We need an automatic depalletizer for empty glass bottles. It's for mid-sized breweries and juice bottlers who still have two people lifting bottles off pallets at the head of the filler. The common bottle is 66 mm across and 170 mm tall, 240 to a layer, and I want 20,000 an hour of those and 30,000 of the 50 mm ones. Customers run bottles from 50 to 110 mm across and 70 to 320 mm tall. Pallets are 1,200 x 1,000 or 1,100 x 1,100 mm, up to 2.0 m high loaded and 1,000 kg, with at most 250 kg in a layer. Card sheets lie between the layers and on top. A damp one can weigh 5 kg, and they should end up in a pile for reuse.

A forklift sets the pallet down at 550 mm, the existing bottle line starts at 1,050 mm, and empty pallets go on to a magazine at 550 mm. The halls give us 6.5 x 9.5 m under a 5 m ceiling, a slab good for a 6 t machine and no pit. Supply is 380 V three-phase, 9.35 kW connected, and 6 bar air. There's glass grit everywhere and the floor gets wet. Bottles mustn't be chipped or marked with rust. The line's own fence and light curtains have to tie into our stop circuit, and nothing heavy may come down if power or air fails. Someone must be able to reach the incoming pallet from both sides to cut straps.

We'll sell about 30 a year. I'd like the build cost near €90,000, with no tooling bill to earn back. The customers' own fitters will look after it with ordinary tools, so wearing parts should be things they can order anywhere.

# The design

**What 20,000 an hour asks for**

At 240 bottles a layer, the line needs a layer every 240 / 20,000 x 3,600 = 43 s. The heavy cases are a 250 kg layer and a 1,000 kg pallet.

**Design decisions**

1. **Move the layer, not the pallet.** A pallet lift with a fixed table at 1,050 mm must sink a 2.0 m stack until its top layer is level. With 169 mm bottles that puts the pallet's underside 777 mm below the floor, and there is no pit. So the pallet stays on its conveyor, and a carriage climbs between two columns, takes the top layer and brings it to table height.

2. **Sweep the bottles off.** A head that grips every neck needs 240 grippers and a new head for each format. A pusher needs side plates to match the layer's depth. Pusher, two side plates and a gate box the layer in. The head's sides hang 375 mm above the plate and the raised gate 340 mm, which leaves 16 mm over a 320 mm bottle on its 4 mm sheet. Four centring bars steady the layer below, two clamps hold its sheet, and a 3 mm stainless bridge closes the gap to the carriage's plate. The pusher stops at y = 1,175 mm, so a 50 mm bottle ends centred over the table's first shaft, where the mat is level.

3. **Give the sheets their own machine.** If the carriage waited for each sheet to reach the rack, two swings (6.8 s) and a trip down and up (14 s), both at rated speed, would be added to its 38 s cycle. A separate post lifts the sheet and swings it 205° to a rack while the trolley sweeps.

4. **Balance the carriage in part.** Carriage and layer weigh about 930 + 250 kg (estimate), or 11.6 kN. The 3 kW hoist is rated at 11.3 kN. Counterweights of about 506 kg inside the columns cut the lift to (1,180 - 506) x 9.81 = 6.6 kN. Balancing the carriage and half a layer needs some 550 kg more and would bring the machine to the slab's 6 t.

5. **Run empty pallets out under the table.** With the 2.04 m table beyond the conveyors, the 8.2 m line would grow past 9.5 m.

6. **Use rollers on plain bar where play is harmless.** Sixteen eccentric cam rollers run on C45 bars at the columns, and twelve small ones guide the trolley. They cost less than profile rails and can be reset with a key and a spanner. Only the sheet slide, with its long overhung arm, gets profile rails, on seats milled after welding.

**What each axis needs and gets**

- **Hoist:** 6.6 kN needed, 11.3 kN rated, on 19-tooth wheels of 77 mm radius. If one chain takes all 870 N m, the 60 mm shaft sees 30 MPa in torsion, reckoned on 53 mm at the keyway. Each sprocket carries about 8.7 kN with its chain, at 170 mm from its bearing wall, which bends the shaft to about 100 MPa, reckoned on the same 53 mm. It turns under this load, so its fatigue strength at the keyways has to be worked out.
- **Guide rollers:** a layer about to leave the plate has its middle some 830 mm behind the chains. That is 2.0 kN m over rollers 630 mm apart, so 1.6 kN a side from the layer. The trolley's overhang has to be added, and the sum set against the rollers' rating.
- **Sweep:** a 250 kg layer at friction 0.4 needs 1.0 kN; the drive gives 2.3 kN.
- **Bars and side plates:** a 40 mm cylinder at 6 bar pushes a bar in with 750 N, or pulls a side plate in with 630 N, and stalls on the bottles. One size serves all six.
- **Gate:** plate and pad, 310 mm from the pivot, need under 40 N m when raised. The cylinder gives 630 N x 85 mm = 54 N m.
- **Sheet lift:** about 145 kg (estimate) plus a 5 kg sheet is 1.47 kN; the drive gives 1.77 kN.
- **Swing:** with all 145 kg at the 1.26 m reach and a 1 s ramp, it needs 240 N m; the drive gives 300 N m.
- **Pallet chains:** 1,000 kg at friction 0.25 on wheels of 69 mm radius needs 170 N m; each drive gives 225 N m.

**When power, air or a chain fails**

Every gearmotor has a brake. On each side a spring-applied 25 mm pin drops into an S355 ratchet of 60 mm pitch. One pin under the full 11.6 kN, loaded 10 mm from its guide, bends to 76 MPa at rest. Two rail brakes of 1,850 N hold the sheet slide, and either one is enough. Nothing senses a break in its chain yet, so the post needs a slack-chain switch that applies them. If a hoist chain breaks, its counterweight can fall 2.35 m inside the column, whose foot needs a buffer. Five stop buttons and the line's guards open the same circuit.

**Glass, grit and water**

Bottles slide on 304 sheet and are pushed by acetal pads. Rollers and rolling bearings are sealed. Most of the structure is painted S235, because stainless throughout would not fit the cost.

**Cables and hoses**

Motor and sensor cables leave the cabinet through glands. In the model they then lie bare on the floor, and need covered trays clear of water and grit. The cables for hoist and carriage climb inside the columns. Energy chains serve carriage, trolley and sheet slide. Bus nodes on the moving units keep the number of wires in the chains small.

**Making 30 a year**

Thirty machines don't repay moulds or press tools.

- Plates, cheeks, walls and brackets: laser-cut; side beams, hoods and covers also folded with plain bends.
- Columns, frames, legs and the arm: sawn from stock hollow section, then welded.
- Counterweights: flame-cut 100 mm plate.
- Shafts: bright bar with milled keyways.
- Sprockets: turned C45, with milled teeth and broached keyways, until catalogue ones take their place.
- Ring and drive shelves: bored in line after welding, so that motor and swing ring share an axis.
- Handrails: bent and coped 304 tube.
- Bought: gearmotors, bearings, ISO 606 chains, cylinders, cups, mat, inverters and sensors, mostly catalogue types that a fitter can reorder.

**Putting it together**

1. Anchor the base, fit the return wheels, stand the columns and lower in the counterweights.
2. Set the four conveyors and the forklift guard.
3. Put the cheeks on their tracks; bolt in ties, beam frame and lower frame.
4. Fit the sweep shaft, run the trolley in from the rear, then fit idlers, chains and the rear hoop.
5. Bolt on the top beam, lower the hoist into it, draw in the chains and fit the hood.
6. Stand the post with slide, arm and suction head; set the rack.
7. Set table, decks, panel and cabinet; wire and pipe.

For service, one hood half slides back over the other, jack screws tension the drive chains, and eccentric studs reset the rollers.

**Check against the brief**

- **20,000 and 30,000 an hour:** to be tested. At rated speeds a layer of 169 mm bottles takes about 38 s at the top or the bottom of a 2.0 m stack. That leaves 5 s for ramps and pallet changes. A layer of 440 small bottles has 53 s.
- **Bottles 70 to 320 mm tall:** missed at the low end. Below 140 mm the arm has less than 23 mm over the side beam at the last layer's sheet, and below about 117 mm it would meet it. For these bottles, four 70 mm spacers with M8 x 90 screws must be packed with the machine, to go between the head plate and its cross bars. They aren't in the model yet, and can be sawn from the same 30 mm square aluminium as the cross bars, and bored 9 mm. Below 105 mm the centring bars would also press on the next sheet or the pallet, so lower bars have to be worked out, with the clamps and the bridge that they carry. The centring bars reach only 105 mm below the sheet, so their hold on bottles with longer necks is to be tested. The table's light barrier looks across 107 mm above the mat and misses lower bottles. It must come down, and the lower guide rails and the metal bars behind them need a gap for its ray.
- **Bottles 50 to 110 mm across:** missed in part. The sheet clamps stand 396 mm off centre, between two 66 mm bottles. A diameter with no gap there needs another clamp bar, still to be drawn. The layer must also be at least 1,030 mm wide and 940 mm deep, as bars and side plates close no further. Smaller layers need thicker pads there, and gate holes and side plates to match their depth, still to be drawn. The gate's first holes leave 1,005 mm before the pusher. Twenty rows of 50 mm bottles have 5 mm of slack there, where 995 mm would be 5 mm too little and the second holes give 105 mm of slack. Fifteen rows of 66 mm bottles have 15 mm.
- **Both pallet sizes:** met for the pallets, with second holes for guides, scanner and gate, but missed for layers 1,100 mm deep. These need longer side plates, which the model lacks.
- **2.0 m stack:** met, with 295 mm under the raised carriage.
- **250 kg layer, 1,000 kg pallet, 5 kg sheet:** met by the drives, as above; the frames are to be load-tested.
- **Sheets in a pile:** met, except that the lowest one leaves with the empty pallet. Will the buyer accept that? The brief names no sheet under the lowest layer, but the sweep relies on one: is it always there?
- **550 and 1,050 mm:** met.
- **Floor space:** met, about 5.5 x 8.2 m, or 6.1 m wide with the cabinet doors open.
- **5 m ceiling:** met, 4.35 m at the beacon.
- **6 t:** not shown. Adding up the pieces gives about 5,460 kg, only 9% under, without the changes called for here. Add these before release, and weigh the first machine.
- **9.35 kW at 380 V:** met by nameplate, but not shown for the draw. The motors' rated shaft powers add up to 8.62 kW, and the 24 V supply adds 0.24 kW. With their losses, all nine motors at full load would draw more than 9.35 kW. The cycle doesn't load them all at once, but the draw is to be measured. The controller must be programmed to hold the conveyors while the hoist runs, which leaves 8.62 - 3.00 = 5.62 kW at the shafts.
- **6 bar air:** met for the gate, which needs 6 x 40 / 54 = 4.4 bar. Catches and rail brakes are specified at 6 bar, so their makers must confirm that they open after losses in filter and hoses.
- **No chips or rust marks:** acetal and stainless serve it; to be tested.
- **Nothing heavy comes down:** met at rest, but missed for a falling carriage or counterweight, for the sheet slide if its chain breaks, for a sheet on the cups and for the raised gate. The shock on a pin, after a drop of up to one 60 mm pitch plus the fall before the pin is out, is to be tested. Stopped within 5 mm, the 60 mm alone mean 65 / 5 = 13 times the load at rest, or 990 MPa, so the pin guides need shock absorbers, sized for the whole drop. If the air main or the power fails, the cups can lose their sheet. The suction head needs hooks that spring in under the lifted sheet, to be tried with a damp one. The raised gate, about 14 kg, hangs on air held by check valves. Its cylinder needs a rod lock that grips without air and holds more than 40 / 0.085 = 470 N, and room for the lock's tube beside the cylinder's own two has to be worked out.
- **Line guards:** met, through a socket on the cabinet.
- **Reach to the pallet:** met, with a deck on each side. The rails and the right deck's width are missed: the left deck's is only 926 mm above it, and the right deck has none along its outer edge; check both against local rules. At 520 mm, ISO 14122-3 asks for rails of 1,100 mm with at most 500 mm open between them. The left one must rise by 174 mm and get a toe board of 100 mm, and its knee rail must move up from 215 to 580 mm, as 837 mm would stay open above it. The right deck must get the same along its outer edge, which leaves only 299 mm beside the rail, and across its rear end, which the floor hoop only partly covers. ISO 14122-2 asks for 600 mm of clear width, so this deck must widen from 340 to at least 641 mm. The joints of these rails have to be worked out.
- **€90,000, no tooling bill:** not costed; the parts list must be priced before release. Stock sections, plain bends, cam rollers and repeated cylinders serve it, and no piece needs a mould or press tool.
- **Ordinary upkeep:** met for chains, bearings and rollers, but missed for sprockets, bushes and some cylinders. Some cylinders are ordered with long rods or special ends, and acetal pads and strips, bronze bushes and sprockets are made to drawing. Sprockets, bushes and cylinders must become catalogue types, for which hubs, flanges and rod ends have to be laid out anew. The acetal parts' drawings go to the customer.

The model below doesn't have the changes that are still called for here. It can't be released without the shock absorbers, rod lock, sheet hooks, slack-chain switch, counterweight buffers, wider right deck and deck rails.

design.py (build123d, millimetres) builds the pieces and their assembly, and ends with product, the parts list, where each made piece names the folder of its shop programs. Its other words: bodies: what moves as one, the first standing still; joins: how the copies of a body hold; joints: a tree, each at 0 in the pose drawn; stops: copies that meet at the end of a range; loops: pins that close a linkage; couples: gears, screws, belts and cables; cables: drawn only; order: each copy with the way it comes from, and how far; show: about six seconds of the product at work; stands: false if it is held, hung or bolted down; mounted: what a wall, door or bench holds; carries: the load of its use; yearly: how many are made in a year; spec: the ratings, loads, sizes and flows of such a product; drives: what moves each axis; tools: tool points with their payload. Part 1 of 7:

FILE: design.py
"""Low-level gantry depalletizer for empty glass bottles.

x runs between the columns, y along the pallet's way, z up; the origin is on the floor between the columns.
The file has four parts: sizes, pieces, the layout in its order of assembly, and the product.
Screw holes are hole series: the layout states each screw once, and every piece that it passes gets its hole from there.
"""

from collections import defaultdict
from contextlib import contextmanager
from functools import cache, wraps
from math import acos, atan2, ceil, cos, degrees, dist, hypot, pi, radians, sin, tan
from typing import NamedTuple

from build123d import *


X, Y, Z = Vector(1, 0, 0), Vector(0, 1, 0), Vector(0, 0, 1)
SIDES = (-1, 1)
HAND = {-1: "left", 1: "right"}

# Materials and finishes
STEEL, SHEET, C45, INOX = "mild steel S235", "steel DC01", "steel C45", "stainless steel 304"
ALUMINIUM, BRONZE, ACETAL = "aluminium 6063-T6", "phosphor bronze", "acetal (POM)"
BLUE, GREY, DARK, SLATE = "#22375f paint", "#666b6a paint", "#26282b paint", "#3d444d paint"
DECK_GREY, GUARD_GREY, IVORY, WHITE = "#98a0ab paint", "#7d838b paint", "#e4e1d6 paint", "#f1f1ee paint"
TEAL, TREAD = "#56707a paint", "#b5b3a3 paint"
BRIGHT, BLACKENED, ZINC, BRUSHED = "steel", "blackened steel", "zinc steel", "stainless steel"

# Threads and screws, by nominal diameter. On all that moves or carries a drive they are fitted with locking compound
PITCH = {4: 0.7, 5: 0.8, 6: 1, 8: 1.25, 10: 1.5, 12: 1.75, 14: 2, 16: 2, 20: 2.5}
CLEARANCE = {4: 4.5, 5: 5.5, 6: 6.6, 8: 9, 10: 11, 12: 13.5, 14: 15.5, 16: 17.5, 20: 22}
CAP_HEAD = {4: (7, 3), 5: (8.5, 4), 6: (10, 5), 8: (13, 6), 10: (16, 8), 12: (18, 10), 14: (21, 12), 16: (24, 14)}  # ISO 4762: head, key
HEX_HEAD = {6: (10, 4), 8: (13, 5.3), 10: (16, 6.4), 12: (18, 7.5), 14: (21, 8.8), 16: (24, 10), 20: (30, 12.5), 24: (36, 15)}  # ISO 4017: flats, height
NUT_HEIGHT = {6: 5.2, 10: 8.4, 12: 10.8, 14: 12.8, 20: 18}  # ISO 4032
WASHER = {8: (8.4, 16, 1.6), 10: (10.5, 20, 2), 12: (13, 24, 2.5), 14: (15, 28, 2.5), 20: (21, 37, 3)}  # ISO 7089: bore, outside, thickness
FINE = 1.5  # pitch of the roller studs and of the thin nuts that lock them
RIVET_NUT = {4: (6, 11), 6: (9, 16), 8: (11, 19), 10: (13, 24)}  # hole, length
BUTTON_HEAD = {4: (7.6, 2.2, 2.5), 6: (10.5, 3.3, 4)}  # ISO 7380: head, height, key
SUNK_HEAD = 2.24  # ISO 10642: head over diameter
CAP, HEX, BUTTON, SUNK, GRUB = "Cap screw", "Hex bolt", "Button screw", "Sunk screw", "Set screw"
STANDARD = {CAP: "ISO4762", HEX: "ISO4017", BUTTON: "ISO7380", SUNK: "ISO10642", GRUB: "ISO4026"}
KEY = {30: (8, 7, 4, 3.3), 40: (12, 8, 5, 3.3), 60: (18, 11, 7, 4.4)}  # DIN 6885 by shaft: width, height, depth in shaft, in hub
LENGTHS = {  # the few that are stocked for screwing units and covers down
    CAP: {4: (12,), 6: (12, 16, 20), 8: (130,), 10: (25, 30)}, SUNK: {4: (16,), 5: (16,), 6: (16, 20)}, BUTTON: {4: (12,), 6: (20,)},
}
EAR, EAR_T = 9, 4  # screw ears of boxed units
TOOTHED_WASHER_T = 0.7
CYLINDER_NOSE, PISTON_T, CYLINDER_ENDS = 22, 14, 50
RUNNING = 0.1  # play between a roller and its track, as set by its eccentric stud
SLIP = 0.04  # a turned bore on h9 bright bar
TAKE_UP = 12  # each way, in the slots that tension a chain
JACK_LUG, JACK_OFF, JACK_GAP = (25, 15, 40), 12, TAKE_UP + 5  # an M10 jack screw's welded lug, its axis off the wall, and the room before it
JACK_BLOCK, JACK_BLOCK_OFF = (20, 20, 70), 10  # the same, bolted on where a lug would bar the way in


def span(u0, u1, v0, v1):
    """The corners of a rectangle."""
    return [(u0, v0), (u1, v0), (u1, v1), (u0, v1)]


def centred(wide, high):
    return span(-wide / 2, wide / 2, -high / 2, high / 2)


def steps(first, last, count):
    return [first + (last - first) * k / (count - 1) for k in range(count)]


class Roller(NamedTuple):
    """A cam follower with an eccentric collar on its stud."""

    d: float
    wide: float
    stud: float
    long: float
    thread: float
    collar: float
    collar_long: float

    @property
    def threads(self):
        return [{"male": True, "d": self.stud, "pitch": FINE, "from": [0, 0, self.thread - self.long], "to": [0, 0, -self.long]}]


class Chain(NamedTuple):
    """A roller chain of ISO 606, with the wheel that it runs on."""

    pitch: float
    roller: float
    inside: float
    plate_high: float
    plate_thick: float
    rows: tuple
    teeth: int

    @property
    def radius(self):
        return self.pitch / 2 / sin(pi / self.teeth)

    @property
    def tip(self):
        return round(self.radius + 0.4 * self.roller, 1)

    @property
    def shroud(self):
        """Radius of hub and groove: within the limit of ISO 606, which clears the chain's plates."""
        return int((self.pitch / tan(pi / self.teeth) - 1.04 * self.plate_high - 0.76) / 2)

    @property
    def half(self):
        """Half the width over the teeth."""
        return self.rows[-1] + self.inside / 2 - 0.5

    @property
    def turn(self):
        """Degrees of the wheel for a millimetre of chain."""
        return degrees(1 / self.radius)

# Base and columns
HEIGHT = 4230
COLUMN_X, COLUMN_W, COLUMN_D, COLUMN_WALL = 1020, 200, 400, 10
COLUMN_IN, COLUMN_OUT = COLUMN_X - COLUMN_W / 2, COLUMN_X + COLUMN_W / 2
FOOT_T, WEB_T, FLANGE_T = 15, 10, 20
FLANGE_W, FLANGE_D = 340, 540
PLINTH_Z, CAP_Z = 285, 3950  # the column stands between these
COLUMN_LONG = CAP_Z - PLINTH_Z - 2 * FLANGE_T
BASE_TUBE, BASE_TUBES_Y = (100, 200, 5), (-20, 210)
FOOT_BOLTS = [(x, y) for x in (-135, 135) for y in (-235, 0, 235)]
CAP_BOLTS = [(-140, -20), (-140, 100), (-65, -222), (70, -222)]  # outward from the column's middle
TRACK_W, TRACK_T, TRACK_Y, TRACK_Z, TRACK_LONG = 60, 40, 130, 400, 3300
TRACK_X = COLUMN_IN - TRACK_T
LIFT_BUFFER_H = 45
CABLE_HOLES_Z = (2230, 3680)
LADDER_T, LADDER_BACK, LADDER_TOOTH, LADDER_Z, LADDER_PITCH, LADDER_TEETH = 25, 10, 15, 1000, 60, 20  # two lengths on each column
LEVEL_ROD_X, LEVEL_ROD_Z = COLUMN_X + 30, 2700

# Lift: the sweep plane is the carriage's datum
SWEEP_Z, SWEEP_LOW, SWEEP_HIGH = 1780, 685, 2950
LIFT = (SWEEP_LOW - SWEEP_Z, SWEEP_HIGH - SWEEP_Z)
HOIST_CHAIN = Chain(25.4, 15.88, 17, 21, 7, (-16, 16), 19)  # ISO 606 16B-2
HOIST_D, HOIST_Y, HOIST_Z, RETURN_Z = 60, -145, 4065, 125
HOIST_HALF, HOIST_HUB = COLUMN_X + 30, 55
FRONT_RUN, REAR_RUN = HOIST_Y - HOIST_CHAIN.radius, HOIST_Y + HOIST_CHAIN.radius
CHAIN_WINDOW = span(-45, 45, -240, -50)
WEIGHT_W, WEIGHT_T, WEIGHT_H, WEIGHT_GAP, WEIGHT_Z = 160, 100, 955, 25, 1600  # 250 kg each
WEIGHT_ANCHOR_H = 90
WEIGHT_GUIDE_T, WEIGHT_PLAY, WEIGHT_RELIEF = 20, 2, 6  # passes the smallest and most hollow-sided bore that EN 10219 allows
PIN_HOLE_Z = 1335  # faces the chain's end pins when a weight stands on the column's foot
SWITCH_X, SWITCH_GAP, FLAG_T, FLAG_H, FLAG_Z = COLUMN_IN + 40, 5, 8, 60, 330  # end switches and their flags

# Top beam and hood
BEAM_FRONT, BEAM_REAR, CAP_X = -300, 200, 680
BEAM_Z = CAP_Z + FLANGE_T
BAR = (50, 60, 4)
BARS_Y = (BEAM_FRONT + 35, BEAM_REAR - 35)
END_T, LEDGE_T, WALL_T = 8, 8, 20
END_X = COLUMN_OUT - END_T
WALLS_X = (-850, 330, 830)  # left faces of the three bearing walls
SHOULDER = (90, 80)  # the hood's bevel, across and down
HOOD_T, HOOD_STEP = 2, 7
HOOD_LONG = END_X + 10
HOOD_TRAVEL = 2 * END_X - HOOD_LONG
HOOD_SEAM_X, HOOD_STRAP_W, HOOD_PLATE_X = 380, 20, {-1: -550, 1: 800}  # with the hood shut
UCF212 = (175, 20, 48, 143)  # side, flange, depth, bolt pitch
GEAR_CASE_T = 150

# Carriage; heights are from the sweep plane
BEAM_X, SIDE_T, SIDE_FLANGE = 800, 6, 80  # outer face of a side beam's web
SIDE_LOW, SIDE_HIGH, SIDE_FRONT, SIDE_REAR = 240, 480, -1700, 1280
SIDE_MID, WEB_X = (SIDE_LOW + SIDE_HIGH) / 2, BEAM_X - SIDE_T
FRONT_TUBE, FRONT_TUBE_Z, FRONT_CAP_T, BEAM_PLUG_T = (100, 150, 5), 285, 6, 8
FRONT_TUBE_Y, FRONT_TUBE_TOP = SIDE_FRONT - FRONT_TUBE[0] / 2, FRONT_TUBE_Z + FRONT_TUBE[1] / 2
CHEEK_T, CHEEK_TOP = 15, 805
CHEEK_X = BEAM_X + CHEEK_T
CHEEK_HOLE = (40, 600)
BOLT_ROWS = (SIDE_LOW + 45, SIDE_HIGH - 30)
TIE, TIES_Y, TIE_END_T = (60, 60, 4), (-160, 140), 10
HOOP, HOOP_TOP = (50, 50, 3), 780
HOOP_X, HOOP_Y = BEAM_X + HOOP[0] / 2, SIDE_REAR - HOOP[1] / 2
MAIN_ROLLER, SIDE_ROLLER = Roller(72, 29, 24, 49.5, 25, 28, 22), Roller(52, 24, 20, 40.5, 21, 24, 18)  # KRE72, KRE52
MAIN_ROLLERS_Z, SIDE_ROLLERS_Z = (60, 690), (150, 600)
ROLLER_BLOCK_T, ROLLER_PLATE_T, ROLLER_WALL_T, ROLLER_WALL_Y = 43, 25, 20, 165
LUG_T, LUG_Z, ANCHOR_T, ANCHOR_H, ANCHOR_BOLTS_X, ANCHOR_JACKS_X = 15, 530, 16, 60, 46, 54
LUG_Y = FRONT_RUN - HOIST_CHAIN.plate_high / 2 - ANCHOR_T - RUNNING
CATCH, CATCH_Z = (64, 50, 25, 16), 375  # side, bore, pin, stroke
CATCH_GUIDE, CATCH_RIB_T = (80, 25, 100), 12  # takes the pin's load close to the ladder
CATCH_X = BEAM_X + 1 + CYLINDER_ENDS + CATCH[3]
FRAME_T, FRAME_LOW, FRAME_HIGH, FRAME_FRONT = 8, -140, 110, -1620
WALL_LOW, WALL_RIB = -105, 80  # what crosses the conveyor stays 30 above its chains when the buffers touch
FRAME_X = BEAM_X - FRAME_T
FRAME_TUBE = (60, 80, 4)
HANGER_T, HANGERS_Y = 10, (-935, 690)
TRANSFER_T, TRANSFER_W, TRANSFER_Y = 4, 1320, (-180, 1104)
BRIDGE, BRIDGE_T, BRIDGE_Z = (1240, 150), 3, 0.5  # closes the gap between the stack and the transfer plate
BEARER, BEARERS_Y = (50, 100, 4), (390, 730, 1064)  # the first leaves room to draw the rear cylinder
STOP_T, STOP_X, STOP_Z, BUFFER_H = 12, 700, 420, 35
SENSOR_ROD_D, SENSOR_ROD_Z, RAY_Z = 20, (-190, 550), -175  # the light barrier looks across the stack, under the frame
REFLECTOR_Y, REFLECTOR_ROD = -380, 170

# Guided slides: four centring bars and the two side plates
STATION_Y = -785  # middle of the pallet while it is unloaded
PLATE_CYLINDER = (56, 40, 16, 125)  # side, bore, rod, stroke; each stalls on the bottles with 12 or more to spare
PLATE_STROKE, PLATE_REACH, PAD_T = PLATE_CYLINDER[3], 132, 10
GUIDE_D, GUIDE_SPREAD, GUIDE_LONG = 20, 300, 325
BUSH_D, BUSH_FLANGE, BUSH_LONG = 30, (60, 8), 50
BUSH = [(GUIDE_D / 2 + 0.015, 0.5 - BUSH_LONG), (GUIDE_D / 2 + 0.5, -BUSH_LONG), (BUSH_D / 2 - 1, -BUSH_LONG), (BUSH_D / 2, 1 - BUSH_LONG), (BUSH_D / 2, 0),
        (BUSH_FLANGE[0] / 2, 0), (BUSH_FLANGE[0] / 2, BUSH_FLANGE[1]), (GUIDE_D / 2 + 0.5, BUSH_FLANGE[1]), (GUIDE_D / 2 + 0.015, BUSH_FLANGE[1] - 0.5)]
CENTRING, CENTRING_T, CENTRING_Z = (900, 100), 10, -55
FRONT_WALL_Y, REAR_WALL_Y = STATION_Y - 747, STATION_Y + 732  # their faces toward the stack
FRAME_TUBE_Y = FRONT_WALL_Y - FRAME_T - FRAME_TUBE[0] / 2
CLAMP, CLAMP_X, CLAMP_REACH, CLAMP_OPEN = (45, 32, 12, 15), 396, 15, 13  # each finger reaches beyond the pad, between two bottles
ANVIL, ANVIL_X = (24, 4), CLAMP_X + 7  # under the sheet: between two necks, or between two boards of the pallet
ANVIL_LONG = CENTRING_T + PAD_T + CLAMP_REACH
BRIDGE_BAR_Y = REAR_WALL_Y - PLATE_REACH - CENTRING_T / 2
BRIDGE_Y = (BRIDGE_BAR_Y - 8, BRIDGE_BAR_Y - 8 + BRIDGE[1])
# Bevels: the edge's y, the way that the metal lies, the land that stays, the angle
BRIDGE_BEVELS, ANVIL_BEVELS = [(BRIDGE_Y[0], 1, 2, 20), (BRIDGE_Y[1], -1, 0.5, 10)], [(ANVIL_LONG, -1, 1.5, 25)]

# Sweep: the trolley's datum is the pusher's face
HOME_Y, SWEEP = -1400, 2575
SWEEP_CHAIN = Chain(19.05, 12.07, 11.7, 16, 5, (0,), 17)  # ISO 606 12B-1
SWEEP_D, SWEEP_CHAIN_X, SWEEP_HUB, SWEEP_AXIS_Z = 30, 770, 22, 315
SWEEP_DRIVE_Y, SWEEP_IDLER_Y = -1630, SIDE_REAR - 110
IDLER_PLATE, IDLER_PLATE_T, IDLER_BOLTS = (120, 106), 12, (76, 70)
FORK_LONG, FORK_BASE, FORK_BOLTS, FORK_PIN, FORK_Y = 44, 28, 24, 5.7, -145  # the anchor of a 12B chain
WEB_PAD, WEB_PAD_T = 120, 10  # tapped pads inside the side beams
SMALL_GEARMOTOR = (SWEEP_D, 130, 114, 150, 330)  # bore, case, depth, motor, its length
SWEEP_SHAFT_X = (-BEAM_X - SMALL_GEARMOTOR[2] - 22, BEAM_X + 105)
UCF206 = (108, 14, 31, 83)
RUNWAY, RUNWAY_X, RUNWAY_SCREWS_X = (25, 10), 742, 749.5  # the screws lie beside the rollers' track
TROLLEY_ROLLER, TROLLEY_SIDE_ROLLER = Roller(35, 18, 16, 32.5, 17, 20, 14), Roller(30, 14, 12, 25, 13, 15, 11)  # KRE35, KRE30
TROLLEY_X, TROLLEY_T, TROLLEY_Y, TROLLEY_TOE = 707, 20, (-215, 70), 45
TROLLEY_OUT, WING_T, WING_Z = TROLLEY_X + TROLLEY_T, 12, 403
FORK_AXIS = WING_Z - SWEEP_AXIS_Z - SWEEP_CHAIN.radius  # from its foot to its pins
HEAD_TUBE, HEAD_TUBE_Y, HEAD_Z = (100, 100, 5), -70, 420
HEAD_X, HEAD_LONG, HEAD_TIE, HEAD_TIES_Y = 393, 1235, (50, 50, 3), (100, 960)
SWEEP_SWITCH_X = BEAM_X - 28
BLADE_T, BLADE_LOW, BLADE_HIGH = 5, 20, 200  # pusher, side plates and gate
SIDE_PLATE_Y, SIDE_PLATE_LONG, PUSHER_W = 498, 990, 1180  # the side plates close between pusher and gate, and are changed with the format
GATE_FACE, GATE_ARM_T, GATE_ARM_W, GATE_LEVER, GATE_STROKE = 1005, 10, 20, 85, 170
GATE_Y, GATE_SHIFT = GATE_FACE + 80, 100  # pivots and lug move to a second set of holes for layers 1100 deep
GATE_ARM_X = HEAD_X + 1
GATE_PINS = 370  # between the gate cylinder's eyes when it is drawn in
GATE_EYE_T, GATE_EYE_Z = 14, HEAD_Z + GATE_LEVER
GATE_EYE_Y = GATE_Y + GATE_LEVER - GATE_STROKE - GATE_PINS
PIVOT_D, PIVOT_THREAD = 12, 16.4

# Sheet handler; x is from the post's middle
POST, POST_X, POST_Y = (140, 100, 6), 1170, -935
POST_FRONT, POST_REAR = POST_Y - POST[1] / 2, POST_Y + POST[1] / 2
POST_FOOT_T, POST_CAP_T, GUSSET_T = 20, 6, 8
RAIL, RAIL_X, RAIL_Z, RAIL_PITCH = (23, 22), 45, (540, 3900), 60  # profile rail, size 25
RAIL_SEAT, SEAT_H, SEAT_SHOULDER = (32, 20), 14, (7.5, 3)  # the bar, its height as milled, and the rail's reference edge
SEAT_LONG, RAIL_FOOT = (RAIL_Z[1] - RAIL_Z[0]) / 2, POST_FRONT - SEAT_H
RUNNER, RUNNER_HOLES = (48, 40, 84), 35  # its block: width, height over the rail's foot, length
SLIDE_W, SLIDE_T, SLIDE_Z, SHEET_LIFT = 200, 12, (3330, 3900), 2780
RUNNER_SEAT, RUNNER_SEAT_H = (50, 10, 550), 8  # the bar, and its height as milled
RAIL_BRAKE_LONG, RAIL_BRAKE_Z = 110, SLIDE_Z[0] + 190
SLIDE_REAR = RAIL_FOOT - RUNNER[1] - RUNNER_SEAT_H
SLIDE_FRONT = SLIDE_REAR - SLIDE_T
POST_LUG_T = 12
POST_CHAIN_Y, POST_SHAFTS_Z = -805, (250, 4120)
POST_SHAFT_END = POST_CHAIN_Y + 30
ROUND_BEARING = (125, 12, 31, 70.7)  # across, flange, depth, bolt pitch
CHAIN_GUARD, CHAIN_GUARD_Z = (2, POST[0] + 4, 175, 360), 160
HANGER_FORK_Z, TIGHTENER_TRAVEL = SLIDE_Z[0] + 270, 60  # more than a pair of links
TIGHTENER_Z = HANGER_FORK_Z - 7 * SWEEP_CHAIN.pitch
KEEPER_T, KEEPER_Z, KEEPER_PLAY = 20, 165, 1.5
TROUGH, TROUGH_X, TROUGH_Y = (2, 460, 78, 1600), -187, -755
MAST, MAST_TOP = (40, 40, 3), 2190
MAST_FRONT = TROUGH_Y + TROUGH[1] / 2
SHEET_CARRIER_X = -143
SHEET_CARRIER = [(MAST_FRONT - 40, 2120), (MAST_FRONT - 40, 1650), (POST_Y, 1650), (POST_Y, 3400)]

# Swing and suction head
PIVOT_Y, SWING = -1245, 205
ARM_ANGLE, ARM_REACH = degrees(atan2(STATION_Y - PIVOT_Y, -POST_X)), hypot(STATION_Y - PIVOT_Y, POST_X)
ARM, ARM_Z, ARM_TAIL, ARM_NOSE = (100, 150, 4), 3825, 70, 290
ROOT_T, SHELF_T, DRIVE_SHELF_Z, SHELF_FACING = 12, 15, 3642, 1
SWING_FLANGE, SWING_SPIGOT = (200, 12, 165), (130, 3.5)  # IEC 60072 FF165: across, thickness, bolt circle; its spigot
RING, RING_HOLES = (80, 165, 22), (97, 147)  # crossed-roller ring: bore, outside, height; its bolt circles
SWING_D, HUB_FLANGE, HUB_SPIGOT = 40, 18, 120
RING_TOP = ARM_Z - ROOT_T - HUB_FLANGE
RING_Z, RING_RECESS, RING_SHELF_BORE = RING_TOP - RING[2], 3, 132
HUB = [((SWING_D + SLIP) / 2, 1 - HUB_SPIGOT), (SWING_D / 2 + 1, -HUB_SPIGOT), (RING[0] / 2 - 1, -HUB_SPIGOT), (RING[0] / 2 - 0.02, 1 - HUB_SPIGOT), (RING[0] / 2 - 0.02, 0), (56, 0), (56, 2),
       (87, 2), (87, HUB_FLANGE - 1), (86, HUB_FLANGE), (SWING_D / 2 + 1, HUB_FLANGE), ((SWING_D + SLIP) / 2, HUB_FLANGE - 1)]
HEAD_PLATE, HEAD_PLATE_T, HEAD_BAR, CROSS_BAR_X = 300, 10, 30, 130
OUTER_CUPS, INNER_CUPS = (435, 395), (300, 165)
CUP_Z, CUP_H = 3485, 35  # the arm clears the side beam at the lowest layer's sheet
CUP_BAR_Z = ARM_Z - HEAD_PLATE_T - 2 * HEAD_BAR
STEM_LONG = CUP_BAR_Z - CUP_Z - CUP_H
STRIPPER, STRIPPER_BAR, STRIPPER_LONG, STRIPPER_Y = (44, 25, 12, 80), (40, 40, 3), 550, 280
STRIPPER_FACE = ARM_Z - HEAD_PLATE_T - STRIPPER[3] - CYLINDER_ENDS
STRIPPER_FOOT = 120  # 12 below the cups' lips when pushed out, 68 above them when drawn in
EJECTOR_PANEL_T = 4
RACK_W, RACK_Z = 1200, 700

# Light frames: rack, decks and stands
FRAME_SECTION, FOOT_PAD_T = (50, 50, 3), 6

# Pallet conveyors
PALLET_Z = 550
PALLET_CHAIN = Chain(25.4, 15.88, 17, 21, 7, (0,), 17)  # ISO 606 16B-1, straight-sided
STRANDS_X = (-500, 0, 500)
CONVEYOR_D, CONVEYOR_HUB = 40, 32
CONVEYOR_Z = PALLET_Z - PALLET_CHAIN.plate_high / 2 - PALLET_CHAIN.radius  # the shafts
CONVEYOR_X, CONVEYOR_T, CONVEYOR_END = 540, 8, 85
MODULES = {"Long": 2400, "Short": 1600}  # between the shafts
MODULE_GAP, INFEED_Y = 180, -4475
CONVEYORS = {"infeed": "Long", "station": "Short", "outfeed": "Short", "discharge": "Short"}  # the last hands the empty pallet to the line's magazine
PALLET_GUIDE, PALLET_GUIDE_AT, GUIDE_PAD = (60, 650, 20), (555, 1200), (20, 40, 100)  # on the infeed
GUIDE_SHIFT, SCANNER_SHIFT = 50, 50  # second holes: the guides move out for pallets 1200 wide, the station's scanner back for those 1100 deep
CONVEYOR_TIE, TIE_INSET, CONVEYOR_LEG, CONVEYOR_LEG_X = (60, 40, 4), 220, (60, 60, 4), 430
CHAIN_TRACK, STRIP_T, TRACK_INSET = (40, 40, 4), 10, 95
STRIP_RIDGE, STRIP_PITCH = (16, 2.5), 360  # the ridge stands between the chain's plates; the screws are no further apart
STRIP_TOP = PALLET_Z - PALLET_CHAIN.plate_high - RUNNING
TIE_TOP = STRIP_TOP - STRIP_T - CHAIN_TRACK[1]
COVER_T, COVER_X, COVER_W, COVER_H, COVER_FOOT, COVER_INSET = 3, 250, 350, 56, 28, 25
UCF208 = (130, 15, 36, 102)
BIG_GEARMOTOR, CASE_THREAD = (CONVEYOR_D, 142, 120, 150, 330), 25  # four M14 holes of this depth in its foot
GUARD_T, GUARD_W, GUARD_TOP = 6, 1100, 500
GUARD_Y = INFEED_Y - CONVEYOR_END - 6
GUARD_PATH = [(-270, 0), (-190, 0), (-45, GUARD_TOP - GUARD_T), (0, GUARD_TOP - GUARD_T)]

# Bottle table
TABLE_Z, TABLE_Y, TABLE_X, TABLE_T = 1050, (TRANSFER_Y[1] + 6, 3150), 655, 4  # the sweep head stays before its nose while it takes a low layer
TABLE_SIDE, TABLE_SIDE_Z = (198, 60), TABLE_Z - 200
MAT_W, MAT_T, MAT_WHEEL = 1280, 10, (146, 40)  # its edges clear the bearings' bolt heads when it is warm
MAT_SHAFTS_Y, MAT_WHEELS_X = (TABLE_Y[0] + 90, TABLE_Y[1] - 90), steps(-540, 540, 7)
MAT_Z = TABLE_Z - MAT_T - RUNNING - MAT_WHEEL[0] / 2
BED_TUBE, BED_STRIP, BED_Y, BED_STRIPS_X = (40, 40, 4), (40, 20), (MAT_SHAFTS_Y[0] + 90, MAT_SHAFTS_Y[1] - 90), steps(-600, 600, 7)
STANDS_Y, STAND_X, STAND_TIE_Z = (1600, 2170, 2740), TABLE_X + 30, 750
SHOE_H, SHOES_X = MAT_Z - MAT_WHEEL[0] / 2 - MAT_T - 2 * RUNNING - TABLE_SIDE_Z, steps(-480, 480, 4)
GUIDE_RAIL, GUIDE_RAIL_T, GUIDE_RAIL_AT, GUIDE_RAILS_Z = (1950, 60), 8, (660, 2175), (1095, 1220)  # a bottle against it still stands on the mat
GUIDE_BACK, GUIDE_BRACKETS_Y = (15, 50), steps(1360, 3070, 4)

# The load
PALLET, PALLET_H, LAYERS, SHEET_T = (1100, 1000), 150, 3, 4
BOTTLE_PITCH, BOTTLE_H, BOTTLES = 66, 169, (16, 15)
PALLET_Y = -3820
PALLET_FEED = STATION_Y - PALLET_Y
SCANNER_BACK = INFEED_Y + MODULES["Long"] + MODULE_GAP + MODULES["Short"] - STATION_Y + PALLET[1] / 2  # from the head shaft to the waiting pallet's trailing edge
STACK_TOP = PALLET_Z + PALLET_H + LAYERS * (SHEET_T + BOTTLE_H) + SHEET_T

# Decks and handrails
DECK_Z, DECK_T, DECK_LONG, DECK_TIE_Z = 520, 4, 1170, 250
DECKS = {-1: (-1360, 700, -4320), 1: (625, 340, -4000)}  # left face, width, front
DECK_BAY = (DECK_LONG - FRAME_SECTION[0]) / 2
STEP_RISE, STEP_GOING, STEP_T, STRINGER_T = 173, 225, 4, 6
RAIL_D, RAIL_WALL, RAIL_BEND, COPE = 32, 3, 50, 6  # a coped end stops short of the other tube's axis by COPE
RAIL_TOP, KNEE_RAIL_Z, REAR_POST, BALUSTER = 1430, 735, 1065, 365
STAIR_RAIL_Z, STAIR_REACH, STAIR_POST, STAIR_BRACE_Z = 1340, 415, 275, 620
STAIR_RETURN_Z, NEWEL_TOP, FOOT_STEP_Z = 800, 1385, DECK_Z - 2 * STEP_RISE
REAR_HOOP_W, FLOOR_HOOP_TOP, FLOOR_STOP_Z, HOOP_FOOT_T = 465, 1450, 1150, 10
FLOOR_HOOPS = {"Wide floor hoop": (835, -2780, X, 470), "Narrow floor hoop": (790, -2540, Y, 290)}

# Operator panel
PANEL, PANEL_T, PANEL_SILL_T, PANEL_TILT = (410, 290, 110), 2, 8, 15
PEDESTAL, PEDESTAL_AT, PEDESTAL_TOP = (100, 100, 3), (-1110, -2945), 945

# Cabinet; x and y are from its middle, and the doors face -x
CABINET_AT, CABINET, CABINET_T = (-1930, -2750), (480, 1200, 1850), 2
CABINET_PLINTH, CABINET_ROOF, HEADER_H = 100, 30, 100
UPRIGHT, MULLION, SILL, LINTEL = (30, 30, 3), (30, 80, 3), (30, 40, 3), (30, 140, 3)
SIDE_GASKET, SIDE_GAP, DOOR_GASKET = (24, 3), 2, (15, 22)  # width and free thickness: the foam is squeezed by 1, the hollow rubber by 2.5
CABINET_X, CABINET_Y = CABINET[0] / 2 - 2 * CABINET_T, CABINET[1] / 2 - 2 * CABINET_T  # outer faces of the uprights
CABINET_SCREWS_Z, FILTER_AT = (260, 990, 1710), (-70, 580)
LANES = [  # a gland in the floor and a grommet in the plinth for each cable
    "table stops", "table", "discharge", "outfeed", "beacon", "earth", "sweep", "carriage bus", "carriage stop circuit", "inputs", "hoist", "hoist encoder", "station",
    "swing", "swing encoder", "arm bus", "rail brakes", "sheet lift", "sheet lift encoder", "infeed", "side stops", "panel", "deck stop", "supply",
]
LANE_X, LANE_Y, LANE_Z, LANE_PITCH = 178, 460, 35, 40
GLAND_D, GLAND_BORE, GLAND_FLATS, GROMMET_HOLE = 25, 18.5, 30, 25
INVERTERS_Y = steps(280, -490, 8)
CABINET_MODULES = [  # name, height, y, z
    ("Isolator", 130, 450, 1600), ("Power supply", 125, 320, 1600), ("Safety relay", 100, 225, 1600), ("Safety relay", 100, 115, 1600), ("Controller", 110, -140, 1600),
    ("Breaker row", 90, -300, 1400), ("Hoist inverter", 260, 430, 1150), *(("Inverter", 190, y, 1150) for y in INVERTERS_Y),
    ("Braking resistor", 260, 415, 800), ("Braking resistor", 260, INVERTERS_Y[0] - 15, 800),
]
DOOR, DOOR_Z = (590, 1640, 20), 105
DOOR_EDGE, HINGE_X = CABINET_Y - 1, -CABINET_X - 10
DOOR_X, MOUNTING_X = -CABINET_X - 1.5 - DOOR[2], CABINET_X - UPRIGHT[0] - 3  # the faces of the doors and of the mounting plate
LATCH_Y, LATCH_UP, CAM_T, CAM_RAMP = 60, 35, 4, 25  # the cams close behind a mullion
LATCH_GRIP = UPRIGHT[0] - CABINET_X - DOOR_X
ROOF_BAR_T, ISOLATOR_AXIS, GUARD_SOCKET_AT = 50, 45, (120, 400)


# ---------------------------------------------------------------- features that many pieces share


class Hole(NamedTuple):
    """One hole of a hole series, in the piece's coordinates. kind: plain, ream, sunk, tap (through) or blind."""

    at: tuple
    way: tuple
    kind: str
    d: float
    depth: float
    pitch: float = 0


PIECES, HOLES, THREADS = {}, defaultdict(list), defaultdict(list)


def hole_shape(hole):
    """What the drill, tap and countersink take away."""
    r = hole.d / 2
    if hole.kind == "blind":
        pilot, floor = r - hole.pitch / 2, hole.depth + 3 * hole.pitch
        wall = [(r, -0.5), (r, hole.depth), (pilot, hole.depth), (pilot, floor), (0, floor + pilot / tan(radians(59)))]
    elif hole.kind == "sunk":
        rim, r = SUNK_HEAD * r, CLEARANCE[hole.d] / 2
        wall = [(rim + 0.5, -0.5), (r, rim - r), (r, hole.depth + 0.5), (0, hole.depth + 0.5)]
    else:
        wall = [(r, -0.5), (r, hole.depth + 0.5), (0, hole.depth + 0.5)]
    return Plane(hole.at, z_dir=hole.way) * turned([(0, -0.5), *wall]).solid()


def piece(name, **facts):
    """Registers the function as a piece, and ends its features with the hole series that the layout gives it."""

    def register(blank):
        @wraps(blank)
        def make():
            body, cutters = blank(), [hole_shape(hole) for hole in HOLES[name]]
            if not cutters:
                return body
            with BuildPart() as part:
                add(body)
                add(cutters, mode=Mode.SUBTRACT)
            return part.part

        make.name = name
        PIECES[name] = facts
        return make

    return register


def made(name, material, finish, **facts):
    return piece(name, folder=name.lower().replace(" ", "_"), material=material, finish=finish, **facts)


def bought(name, sold_as, finish, grams, material="steel", **facts):
    return piece(name, bought=sold_as, finish=finish, grams=grams, material=material, **facts)


def plate(thick, outline, bores=(), windows=(), corner=0):
    """Flat plate on z = 0. bores: (u, v, diameter); windows: outlines, cut with round corners."""
    with BuildPart() as part:
        with BuildSketch() as face:
            Polygon(*outline, align=None)
            if corner:
                fillet(face.vertices(), corner)
            for u, v, d in bores:
                with Locations((u, v)):
                    Circle(d / 2, mode=Mode.SUBTRACT)
            for window in windows:
                add(rounded(window, min(6, thick / 2 + 1)), mode=Mode.SUBTRACT)
        extrude(amount=thick)
    return part.part


def slotted(blank, thick, slots, turn=0):
    """A piece less these slots through its plate on z = 0. slots: (u, v, width, length between the end centres)."""
    with BuildPart() as part:
        add(blank)
        with BuildSketch():
            for u, v, wide, long in slots:
                with Locations((u, v)):
                    SlotCenterToCenter(long, wide, rotation=turn)
        extrude(amount=thick, mode=Mode.SUBTRACT)
    return part.part


def rounded(outline, radius):
    with BuildSketch() as face:
        Polygon(*outline, align=None)
        fillet(face.vertices(), radius)
    return face.sketch


def bevelled(blank, bevels):
    """A plate on z = 0 with these edges ground down from above."""
    box = blank.bounding_box()
    with BuildPart() as part:
        add(blank)
        with BuildSketch(Plane.YZ.offset(box.min.X)):
            for y, way, land, angle in bevels:
                Polygon(*[(y, land), (y + way * (box.max.Z - land) / tan(radians(angle)), box.max.Z), (y, box.max.Z)][::way], align=None)
        extrude(amount=box.size.X, mode=Mode.SUBTRACT)
    return part.part


def milled(blank, *cuts):
    """A sawn or cut blank less what the mill takes."""
    with BuildPart() as part:
        add(blank)
        add(cuts, mode=Mode.SUBTRACT)
    return part.part


def tube(wide, high, wall, length, mitres=(0, 0)):
    """Rectangular hollow section along z, from 0 to length on its axis; a mitre leans across its width."""
    reach = wide if any(mitres) else 0
    with BuildPart() as part:
        with BuildSketch(Plane.XY.offset(-reach)):
            RectangleRounded(wide, high, 2 * wall)
            RectangleRounded(wide - 2 * wall, high - 2 * wall, wall, mode=Mode.SUBTRACT)
        extrude(amount=length + 2 * reach)
        if reach:
            for end, mitre, keep in zip((0, length), mitres, (Keep.TOP, Keep.BOTTOM)):
                split(bisect_by=Plane((0, 0, end), z_dir=(-tan(radians(mitre)), 0, 1)), keep=keep)
    return part.part


def bar(wide, high, length):
    """Flat or square bar along z, from 0."""
    with BuildPart() as part:
        with BuildSketch():
            Rectangle(wide, high)
        extrude(amount=length)
    return part.part


def rod(d, length, wall=0):
    """Round bar or tube along z, from 0."""
    with BuildPart() as part:
        with BuildSketch():
            Circle(d / 2)
            if wall:
                Circle(d / 2 - wall, mode=Mode.SUBTRACT)
        extrude(amount=length)
    return part.part


def turned(profile):
    """The outline (radius, z), revolved about z."""
    with BuildPart() as part:
        with BuildSketch(Plane.XZ):
            Polygon(*profile, align=None)
        revolve(axis=Axis.Z)
    return part.part


def bend_radius(thick):
    return thick if thick < 3 else 1.5 * thick


def folded(thick, path, length):
    """Sheet folded along z, from 0 to length. path is one face of its section, and the metal lies to the left of it."""
    points = [Vector(*p) for p in path]
    ways = [(b - a).normalized() for a, b in zip(points, points[1:])]
    turns = list(zip([ways[0], *ways], [*ways, ways[-1]]))
    other = [p + Z.cross(a + b) * thick / (1 + a.dot(b)) for p, (a, b) in zip(points, turns)]
    with BuildPart() as part:
        with BuildSketch() as section:
            Polygon(*points, *other[::-1], align=None)
            for near, far, (a, b) in list(zip(points, other, turns))[1:-1]:
                inner, outer = (far, near) if a.cross(b).Z > 0 else (near, far)
                fillet(section.vertices().sort_by_distance(inner)[0], bend_radius(thick))
                fillet(section.vertices().sort_by_distance(outer)[0], bend_radius(thick) + thick)
        extrude(amount=length)
    return part.part


def channel(thick, wide, deep, length):
    """Folded channel along z: its web lies on y = 0, and its flanges point to +y."""
    return folded(thick, [(-wide / 2, deep), (-wide / 2, 0), (wide / 2, 0), (wide / 2, deep)], length)


def pan(thick, wide, high, deep, windows=()):
    """Panel on z = 0 with four edges folded up, and relieved corners."""
    relief = bend_radius(thick) + 2 * thick
    with BuildPart() as part:
        add(Plane.XZ.offset(relief - high / 2) * channel(thick, wide, deep, high - 2 * relief))
        add(Plane.YZ.offset(relief - wide / 2) * channel(thick, high, deep, wide - 2 * relief))
        for window in windows:
            extrude(rounded(window, 4), amount=thick, mode=Mode.SUBTRACT)
    return part.part


def block(x0, x1, y0, y1, z0, z1, edge=0):
    """A box between these faces; edge rounds its upright corners."""
    with BuildPart() as part:
        with BuildSketch(Plane.XY.offset(z0)) as face:
            Polygon(*span(x0, x1, y0, y1), align=None)
            if edge:
                fillet(face.vertices(), edge)
        extrude(amount=z1 - z0)
    return part.part


def barrel(d, start, way, length):
    """A cylinder from a point along a direction."""
    return Solid.make_cylinder(d / 2, length, Plane(start, z_dir=way))


def hexagon(flats, z0, z1):
    with BuildPart() as part:
        with BuildSketch(Plane.XY.offset(z0)):
            RegularPolygon(flats / 2, 6, major_radius=False)
        extrude(amount=z1 - z0)
    return part.part


def unit(*bodies, less=()):
    """The outside of a bought unit: these bodies as one, less its bores and recesses."""
    with BuildPart() as part:
        add([solid for body in bodies for solid in body.solids()])
        if less:
            add([solid for body in less for solid in body.solids()], mode=Mode.SUBTRACT)
    return part.part


def keyed_bore(d, z0, z1):
    """What a hub loses to its shaft and its DIN 6885 key; the keyway lies toward +x."""
    wide, _, _, deep = KEY[d]
    return [barrel(d + SLIP, (0, 0, z0), Z, z1 - z0), block(0, d / 2 + deep, -wide / 2, wide / 2, z0, z1)]


def shaft(d, length, keys):
    """Bright bar along z with DIN 6885 keyways toward +x. keys: (middle, length)."""
    wide, _, deep, _ = KEY[d]
    with BuildPart() as part:
        add(rod(d, length))
        with BuildSketch(Plane.YZ.offset(d / 2 - deep)):
            for middle, long in keys:
                with Locations((0, middle)):
                    SlotOverall(long, wide, rotation=90)
        extrude(amount=deep, mode=Mode.SUBTRACT)
    return part.part


def tooth_gap(chain):
    """One gap of a chain wheel, about +x: the roller's seat, and straight flanks that open by 50 degrees."""
    seat, flank = round(0.505 * chain.roller, 2), radians(25)
    root = (chain.radius - seat * sin(flank), seat * cos(flank))
    mouth = (root[0] + chain.roller * 0.75 * cos(flank), root[1] + chain.roller * 0.75 * sin(flank))
    with BuildSketch() as gap:
        with BuildLine():
            ThreePointArc(root, (chain.radius - seat, 0), (root[0], -root[1]))
            Polyline((root[0], -root[1]), (mouth[0], -mouth[1]), mouth, root)
        make_face()
    return gap.sketch


def wheel_profile(chain, bore, hub):
    """Blank of a chain wheel, its teeth about z = 0 and its hub toward +z, out to hub."""
    r, tooth, face = (bore + SLIP) / 2, chain.inside / 2 - 0.5, -chain.half
    rims = [p for row in chain.rows for p in ((chain.shroud, row - tooth), (chain.tip, row - tooth), (chain.tip, row + tooth), (chain.shroud, row + tooth))]
    return [(r, face + 0.5), (r + 0.5, face), *rims[1:], (chain.shroud, hub - 1), (chain.shroud - 1, hub), (r + 0.5, hub), (r, hub - 0.5)]


def chain_wheel(chain, bore, hub, keyed=True):
    with BuildPart() as part:
        add(turned(wheel_profile(chain, bore, hub)))
        gap = tooth_gap(chain)
        with BuildSketch(Plane.XY.offset(-chain.half)):
            with PolarLocations(0, chain.teeth):
                add(gap)
        extrude(amount=2 * chain.half, mode=Mode.SUBTRACT)
        if keyed:
            add(keyed_bore(bore, -chain.half, hub)[1], mode=Mode.SUBTRACT)
    return part.part


def chain_loop(chain, centres, rollers=1, joint=None):
    """Straight-sided chain about z = 0, round wheels at x = 0 and x = centres. It has the rollers of one straight run, one of them at joint."""
    edge, joint = chain.inside / 2, joint or centres / 2
    faces = [chain.rows[0] - edge - chain.plate_thick, *(row + s * edge for row in chain.rows for s in SIDES), chain.rows[-1] + edge + chain.plate_thick]
    links = range(2 - int(joint / chain.pitch), int((centres - joint) / chain.pitch) - 1)
    with BuildPart() as part:
        for z0, z1 in zip(faces[::2], faces[1::2]):
            with BuildSketch(Plane.XY.offset(z0)):
                with Locations((centres / 2, 0)):
                    SlotCenterToCenter(centres, 2 * chain.radius + chain.plate_high)
                    Rectangle(centres, 2 * chain.radius - chain.plate_high, mode=Mode.SUBTRACT)
                with Locations((0, 0), (centres, 0)):
                    Circle(chain.shroud + 0.15, mode=Mode.SUBTRACT)
            extrude(amount=z1 - z0)
        add([barrel(chain.roller, (joint + k * chain.pitch, rollers * chain.radius, faces[0] + 1), Z, faces[-1] - faces[0] - 2) for k in links])
    return part.part


def motor(d, length):
    """Three-phase brake motor along z from its flange: ribbed frame, fan cowl, and the terminal box toward +y."""
    r, cowl = d / 2, round(0.6 * length)
    with BuildPart() as part:
        add(turned([(0, 0), (r, 0), (r, 12), (r - 12, 16), (r - 12, cowl), (r, cowl), (r, length - 14), (r - 14, length), (0, length)]))
        with BuildSketch(Plane.XY.offset(24)):
            with PolarLocations(r - 8, 20, start_angle=9):
                Rectangle(14, 4)
        extrude(amount=cowl - 24)
        add(block(-42, 42, r - 25, r + 32, 34, cowl - 12))
    return part.part


def bevel_gearmotor(bore, case, deep, motor_d, motor_long, box=Y):
    """Helical-bevel case on z = 0 round its hollow shaft; the motor points to +x, and its terminal box toward box."""
    neck = case / 2 + 45
    return unit(
        block(-case / 2, neck, -case / 2, case / 2, 0, deep, 18),
        barrel(bore + 44, (0, 0, deep), Z, 5),
        Plane((neck, 0, motor_d / 2 + 8), x_dir=box.cross(X), z_dir=X) * motor(motor_d, motor_long),
        less=[barrel(bore + 24.2, (0, 0, 0), Z, deep + 5)],
    )


def hollow_shaft(bore, long):
    """The keyed output of a shaft-mounted gearmotor, with a collar for its set screw."""
    return unit(barrel(bore + 24, (0, 0, 0.5), Z, long + 22), less=keyed_bore(bore, 0, long + 23))


def flange_housing(bore, side, thick, deep):
    """Square flange bearing housing on z = 0."""
    return unit(block(-side / 2, side / 2, -side / 2, side / 2, 0, thick, 14), barrel(0.76 * side, (0, 0, 0), Z, deep), less=[barrel(bore + 22.2, (0, 0, 0), Z, deep)])


def bearing_insert(bore, deep):
    """Its inner ring, with the collar for the set screw."""
    return unit(barrel(bore + 22, (0, 0, 4), Z, deep + 12), less=[barrel(bore + SLIP, (0, 0, 0), Z, deep + 20)])


def cam_follower(size):
    """Its shoulder on z = 0, the stud toward -z, with a key socket at each end."""
    r, stud, collar, top, shoulder = size.d / 2, size.stud / 2, size.collar / 2 - 0.02, size.wide + 1, max(0.35 * size.d, size.collar / 2 + 3)
    shank = [(0, -size.long), (stud, -size.long), (stud, -size.collar_long), (collar, -size.collar_long), (collar, 0)]
    outline = [*shank, (shoulder, 0), (shoulder, 1), (r - 1, 1), (r, 2), (r, size.wide), (r - 1, top), (0, top)]
    return unit(turned(outline), less=[hexagon(stud, top - 6, top), hexagon(stud, -size.long, 6 - size.long)])


def air_cylinder(side, bore, rod_d, stroke):
    """Square-bodied cylinder behind its front face on z = 0, with its sensor slots and ports."""
    back = -stroke - CYLINDER_ENDS
    slots = [block(s * side / 2 - 3, s * side / 2 + 3, -3, 3, back, 0) for s in SIDES]
    ports = [barrel(14, (0, side / 2, z), Y, 12) for z in (-10, back + 10)]
    room = [barrel(bore, (0, 0, -CYLINDER_NOSE), -Z, stroke + PISTON_T), barrel(rod_d + 0.1, (0, 0, 0), -Z, CYLINDER_NOSE)]
    return unit(block(-side / 2, side / 2, -side / 2, side / 2, back, 0, 5), *ports, less=slots + room)


def piston_rod(bore, rod_d, stroke, reach):
    """Its piston and rod, drawn in; the rod ends at z = reach."""
    front = -CYLINDER_NOSE - stroke
    return turned([(0, front - PISTON_T), (bore / 2 - 0.1, front - PISTON_T), (bore / 2 - 0.1, front), (rod_d / 2, front), (rod_d / 2, reach), (0, reach)])


def housing(wide, high, deep, *details, less=()):
    """A boxed unit on z = 0, with a screw ear at each end of its width."""
    return unit(block(-wide / 2, wide / 2, -high / 2, high / 2, 0, deep, 4), block(-wide / 2 - 2 * EAR, wide / 2 + 2 * EAR, -EAR, EAR, 0, EAR_T), *details, less=less)


def energy_chain(path, radius, wide, high, pitch):
    """A cable carrier about z = 0 along this path: side links with their pins, and cross bars inside and outside."""
    with BuildLine() as way:
        FilletPolyline(*path, radius=radius)
    line = way.wire()
    count = round(line.length / pitch)
    joints = [line.position_at(k / count) for k in range(count + 1)]
    bodies = []
    for k, (a, b) in enumerate(zip(joints, joints[1:])):
        link, long, cheek = Plane(a, x_dir=b - a, z_dir=Z), (b - a).length, wide / 2 - 1 - k % 2
        for s in SIDES:
            faces = sorted((s * (wide / 2 - 6), s * cheek))
            bodies += [link * block(-6, long + 6, -high / 2 + k % 2, high / 2 - k % 2, *faces), link * barrel(high / 2.5, (long / 2, 0, s * (cheek - 1)), Z * s, 2)]
            bodies.append(link * block(long * 0.3, long * 0.7, *sorted((s * (high / 2 - 5), s * (high / 2 - 1.5))), 5 - wide / 2, wide / 2 - 5))
    return unit(*bodies)


def stud(d, long, pitch=None):
    """The male thread of a bought part, from z = 0 down."""
    return [{"male": True, "d": d, "pitch": pitch or PITCH[d], "from": [0, 0, 0], "to": [0, 0, -long]}]


def make_screw(kind, d, length):
    """A standard screw: the face that bears on the work is z = 0, and the shank points to -z."""
    r, tip = d / 2, [(0, -length), (d / 2 - 0.5, -length), (d / 2, 0.5 - length)]
    if kind == HEX:
        flats, high = HEX_HEAD[d]
        return unit(turned([*tip, (r, 0), (0, 0)]), hexagon(flats, 0, high))
    if kind == CAP:
        head, key = CAP_HEAD[d]
        outline, top = [(r, 0), (head / 2, 0), (head / 2, 0.9 * d), (head / 2 - 0.1 * d, d), (0, d)], d
    elif kind == BUTTON:
        head, top, key = BUTTON_HEAD[d]
        outline = [(r, 0), (head / 2, 0), (head / 2, 0.15 * top), (0.38 * head, 0.65 * top), (0.23 * head, top), (0, top)]
    elif kind == SUNK:
        outline, top, key = [(r, r - SUNK_HEAD * r), (SUNK_HEAD * r, 0), (0, 0)], 0, CAP_HEAD[d][1] * 0.75
    else:
        outline, top, key = [(r, 0), (0, 0)], 0, r
    return unit(turned([*tip, *outline]), less=[hexagon(key, top - 0.4 * d, top)])


def make_nut(d, thin=False):
    high = d / 2 if thin else NUT_HEIGHT[d]
    return unit(hexagon(HEX_HEAD[d][0], 0, high), less=[barrel(d, (0, 0, 0), Z, high)])


def make_washer(d):
    hole, outside, thick = WASHER[d]
    return rod(outside, thick, (outside - hole) / 2)


def make_rivet_nut(d):
    """Flush on z = 0. Its thin head, its knurl and the fold behind the wall are left off."""
    hole, long = RIVET_NUT[d]
    return turned(span(d / 2, hole / 2, -long, 0))


def make_key(d, length):
    """DIN 6885 A key, placed like its shaft, with its middle at z = 0."""
    wide, high, deep, _ = KEY[d]
    with BuildPart() as part:
        with BuildSketch(Plane.YZ.offset(d / 2 - deep)):
            SlotOverall(length, wide, rotation=90)
        extrude(amount=high)
    return part.part


# ---------------------------------------------------------------- base and columns


@made("Base foot", STEEL, DARK)
def make_base_foot():
    return plate(FOOT_T, centred(FLANGE_W, FLANGE_D + 140), [(x, y, 24) for x, y in centred(FLANGE_W - 80, FLANGE_D + 70)], corner=15)  # M20 anchors


@made("Plinth web", STEEL, DARK)
def make_plinth_web():
    """A jack screw pushes the return wheel's axle down its slot to tension the hoist chain."""
    web = plate(WEB_T, span(-FLANGE_D / 2 + 10, FLANGE_D / 2 - 10, FOOT_T, PLINTH_Z - FLANGE_T))
    return slotted(web, WEB_T, [(HOIST_Y, RETURN_Z, CLEARANCE[20], 2 * TAKE_UP)], 90)


@made("Plinth top", STEEL, DARK)
def make_plinth_top():
    return plate(FLANGE_T, centred(FLANGE_W, FLANGE_D), windows=[CHAIN_WINDOW, span(-50, 50, 60, 170)], corner=15)


@made("Base tube", STEEL, DARK)
def make_base_tube():
    return tube(*BASE_TUBE, 2 * COLUMN_IN)


@made("Jack lug", STEEL, SLATE)
def make_jack_lug():
    return bar(*JACK_LUG)


@made("Jack block", STEEL, ZINC)
def make_jack_block():
    return bar(*JACK_BLOCK)


@bought("Input module", "fieldbus input module IP67 24 V, twelve M12 sockets", "#55595c plastic", 550, "PBT-GF30")
def make_input_module():
    return housing(220, 50, 30, *[barrel(14, (x, 0, 30), Z, 10) for x in steps(-99, 99, 12)])


@made("Idler spacer", STEEL, ZINC)
def make_idler_spacer():
    return rod(30, COLUMN_W / 2 - WEB_T - 35, 4)


@bought("Return wheel", "idler sprocket 16B-2, 19 teeth, with sealed ball bearings", BLACKENED, 5200)
def make_return_wheel():
    return chain_wheel(HOIST_CHAIN, 36.2, 34, keyed=False)


@bought("Return wheel ring", "idler sprocket 16B-2, 19 teeth, with sealed ball bearings", BRIGHT, 380)
def make_return_wheel_ring():
    return turned(span(10.05, 18, -35, 35))


def column():
    return tube(COLUMN_W, COLUMN_D, COLUMN_WALL, COLUMN_LONG)


@made("Column left", STEEL, BLUE)
def make_column_left():
    return column()


@made("Column right", STEEL, BLUE)
def make_column_right():
    return column()


@made("Column foot", STEEL, BLUE)
def make_column_foot():
    return plate(FLANGE_T, centred(FLANGE_W, FLANGE_D), windows=[span(-45, 45, -240, -205), span(-60, 60, -100, 170)], corner=15)

@made("Column head", STEEL, BLUE)
def make_column_head():
    mouth = centred(COLUMN_W - 2 * COLUMN_WALL, COLUMN_D - 2 * COLUMN_WALL)
    return plate(FLANGE_T, span(-FLANGE_W / 2, COLUMN_W / 2, -FLANGE_D / 2, COLUMN_D / 2), windows=[mouth, span(-45, 45, -240, -208)], corner=5)


@made("Lift track", C45, BRIGHT)
def make_lift_track():
    return bar(TRACK_T, TRACK_W, TRACK_LONG)


@made("Catch ladder", "structural steel S355", BLUE)
def make_catch_ladder():
    """A ratchet: the pin rides over the slopes going up, and lands on a flat going down."""
    root, tip = LADDER_BACK, LADDER_BACK + LADDER_TOOTH
    teeth = [(u, k * LADDER_PITCH + v) for k in range(LADDER_TEETH) for u, v in ((root, -26), (tip, -8), (tip, 0), (root, 0))]
    foot, top = -40, LADDER_TEETH * LADDER_PITCH - 40
    return plate(LADDER_T, [(0, foot), (root, foot), *teeth, (root, top), (0, top)], corner=2)


@made("Buffer shelf", STEEL, BLUE)
def make_buffer_shelf():
    return plate(FLANGE_T, span(0, 150, -50, 50), corner=5)


@made("Shelf gusset", STEEL, BLUE)
def make_shelf_gusset():
    return plate(WEB_T, [(0, 0), (100, 0), (100, 12), (12, 100), (0, 100)])


@bought("Lift buffer", "rubber buffer 50 x 45 with M10 stud", "black rubber", 130, "rubber", threads=stud(10, 20))
def make_lift_buffer():
    return turned([(0, -20), (5, -20), (5, 0), (25, 0), (25, LIFT_BUFFER_H - 5), (20, LIFT_BUFFER_H), (0, LIFT_BUFFER_H)])


@made("Weight block", STEEL, DARK)
def make_weight_block():
    return plate(WEIGHT_T, span(-WEIGHT_W / 2, WEIGHT_W / 2, 0, WEIGHT_H))


@made("Weight spacer", STEEL, DARK)
def make_weight_spacer():
    return bar(35, WEIGHT_GAP, WEIGHT_H)


@made("Weight guide", ACETAL, "white plastic")
def make_weight_guide():
    """Touches the column only at its corners, clear of the tube's seam. Open at the rear, where it passes the cables."""
    x, y = (size / 2 - COLUMN_WALL - WEIGHT_PLAY for size in (COLUMN_W, COLUMN_D))
    lobe = [(x - WEIGHT_RELIEF, y - 70), (x, y - 45), (x, y)]
    right = [(x - 62, WEIGHT_RELIEF - y), (x - 37, -y), *((u, -v) for u, v in lobe[::-1]), *lobe, (45, y), (45, 65)]
    return plate(WEIGHT_GUIDE_T, [*right, *((-u, v) for u, v in right[::-1])], windows=[span(-46, 46, REAR_RUN - 15, REAR_RUN + 38)], corner=14)


@bought("Guide washer", "large washer ISO 7093 M12", ZINC, 22)
def make_guide_washer():
    return rod(37, 3, 12)


@bought("Cable grommet", "cable grommet for a hole of 25 in a wall of 2 to 3", "black rubber", 3, "rubber")
def make_cable_grommet():
    """Lies in a hole through a wall from z = 0 down."""
    r, wall = GROMMET_HOLE / 2, CABINET_T
    return turned([(r - 2.5, 2), (r + 3, 2), (r + 3, 0), (r, 0), (r, -wall), (r + 0.8, -wall), (r - 1, -wall - 3), (r - 2.5, -wall - 3)])


@bought("Column grommet", "push-in cable bush for a hole of 50", "black rubber", 7, "rubber")
def make_column_grommet():
    """Ends within the wall, clear of the counterweight."""
    return turned([(22.5, 2), (28, 2), (28, 0), (25.2, 0), (25.2, -8), (24, -9.5), (22.5, -9.5)])


@bought("Column plug", "push-in blanking plug for a hole of 50", "black rubber", 9, "rubber")
def make_column_plug():
    return turned([(0, 2), (28, 2), (28, 0), (25.2, 0), (25.2, -8), (24, -9.5), (22.5, -9.5), (22.5, 0), (0, 0)])


@bought("Chain anchor", "anchor block for 16B-2 chain, with pins", ZINC, 700)
def make_chain_anchor():
    """Takes the chain's end pins; the chain's plates lie against z = 0."""
    return block(-64, 64, -ANCHOR_H / 2, ANCHOR_H / 2, 0, ANCHOR_T, 3)


@bought("Weight anchor", "upright anchor block for 16B-2 chain, with pins", ZINC, 1000)
def make_weight_anchor():
    return block(-40, 40, -WEIGHT_ANCHOR_H / 2, WEIGHT_ANCHOR_H / 2, 0, 23)


@bought("Chain switch", "slack-chain switch 24 V, inductive, failsafe, range 8", "#e8c51c plastic", 30, "PBT-GF30")
def make_chain_switch():
    """Sees the back of the taut chain."""
    return housing(26, 20, 11)


@bought("Earth bar", "earth terminal bar, 4 ways", ZINC, 90, "brass")
def make_earth_bar():
    return housing(60, 18, 16, *[barrel(8, (x, 0, 16), Z, 4) for x in steps(-21, 21, 4)])


@bought("Toothed washer", "toothed lock washer DIN 6797 A M6", ZINC, 0.3)
def make_toothed_washer():
    return rod(11, TOOTHED_WASHER_T, (11 - 6.4) / 2)


@bought("Proximity switch", "inductive proximity switch 24 V, side-sensing, range 15, with M12 plug", "#2a62b8 plastic", 70, "PBT-GF30")
def make_proximity_switch():
    return housing(30, 40, 30, barrel(12, (0, 0, 30), Z, 14))


# ---------------------------------------------------------------- top beam and hoist


def hood_path(inset, foot=BEAM_Z):
    """Outer face of the hood's section in (y, z), from the rear over the top to the front."""
    front, rear, top = BEAM_FRONT + inset, BEAM_REAR - inset, HEIGHT - inset
    across, down = SHOULDER
    return [(rear, foot), (rear, top - down), (rear - across, top), (front + across, top), (front, top - down), (front, foot)]


@made("Beam cap", STEEL, GREY)
def make_beam_cap():
    inner = CAP_X - COLUMN_X
    outline = span(inner, COLUMN_W / 2, BEAM_FRONT, BEAM_REAR)
    return plate(FLANGE_T, outline, windows=[CHAIN_WINDOW, span(-40, 40, 40, 120)])


@made("Beam bar", STEEL, GREY)
def make_beam_bar():
    return tube(*BAR, 2 * END_X)


@made("Beam ledge", STEEL, GREY)
def make_beam_ledge():
    return bar(50, LEDGE_T, 2 * CAP_X)


@made("Hood guide", STEEL, GREY)
def make_hood_guide():
    return bar(6, 10, 2 * END_X)


@made("Beam end", STEEL, "#aab4bf paint")
def make_beam_end():
    return plate(END_T, hood_path(0), [(-60, 4125, 80), *((85, z, 8) for z in (4010, 4050, 4080, 4145))])
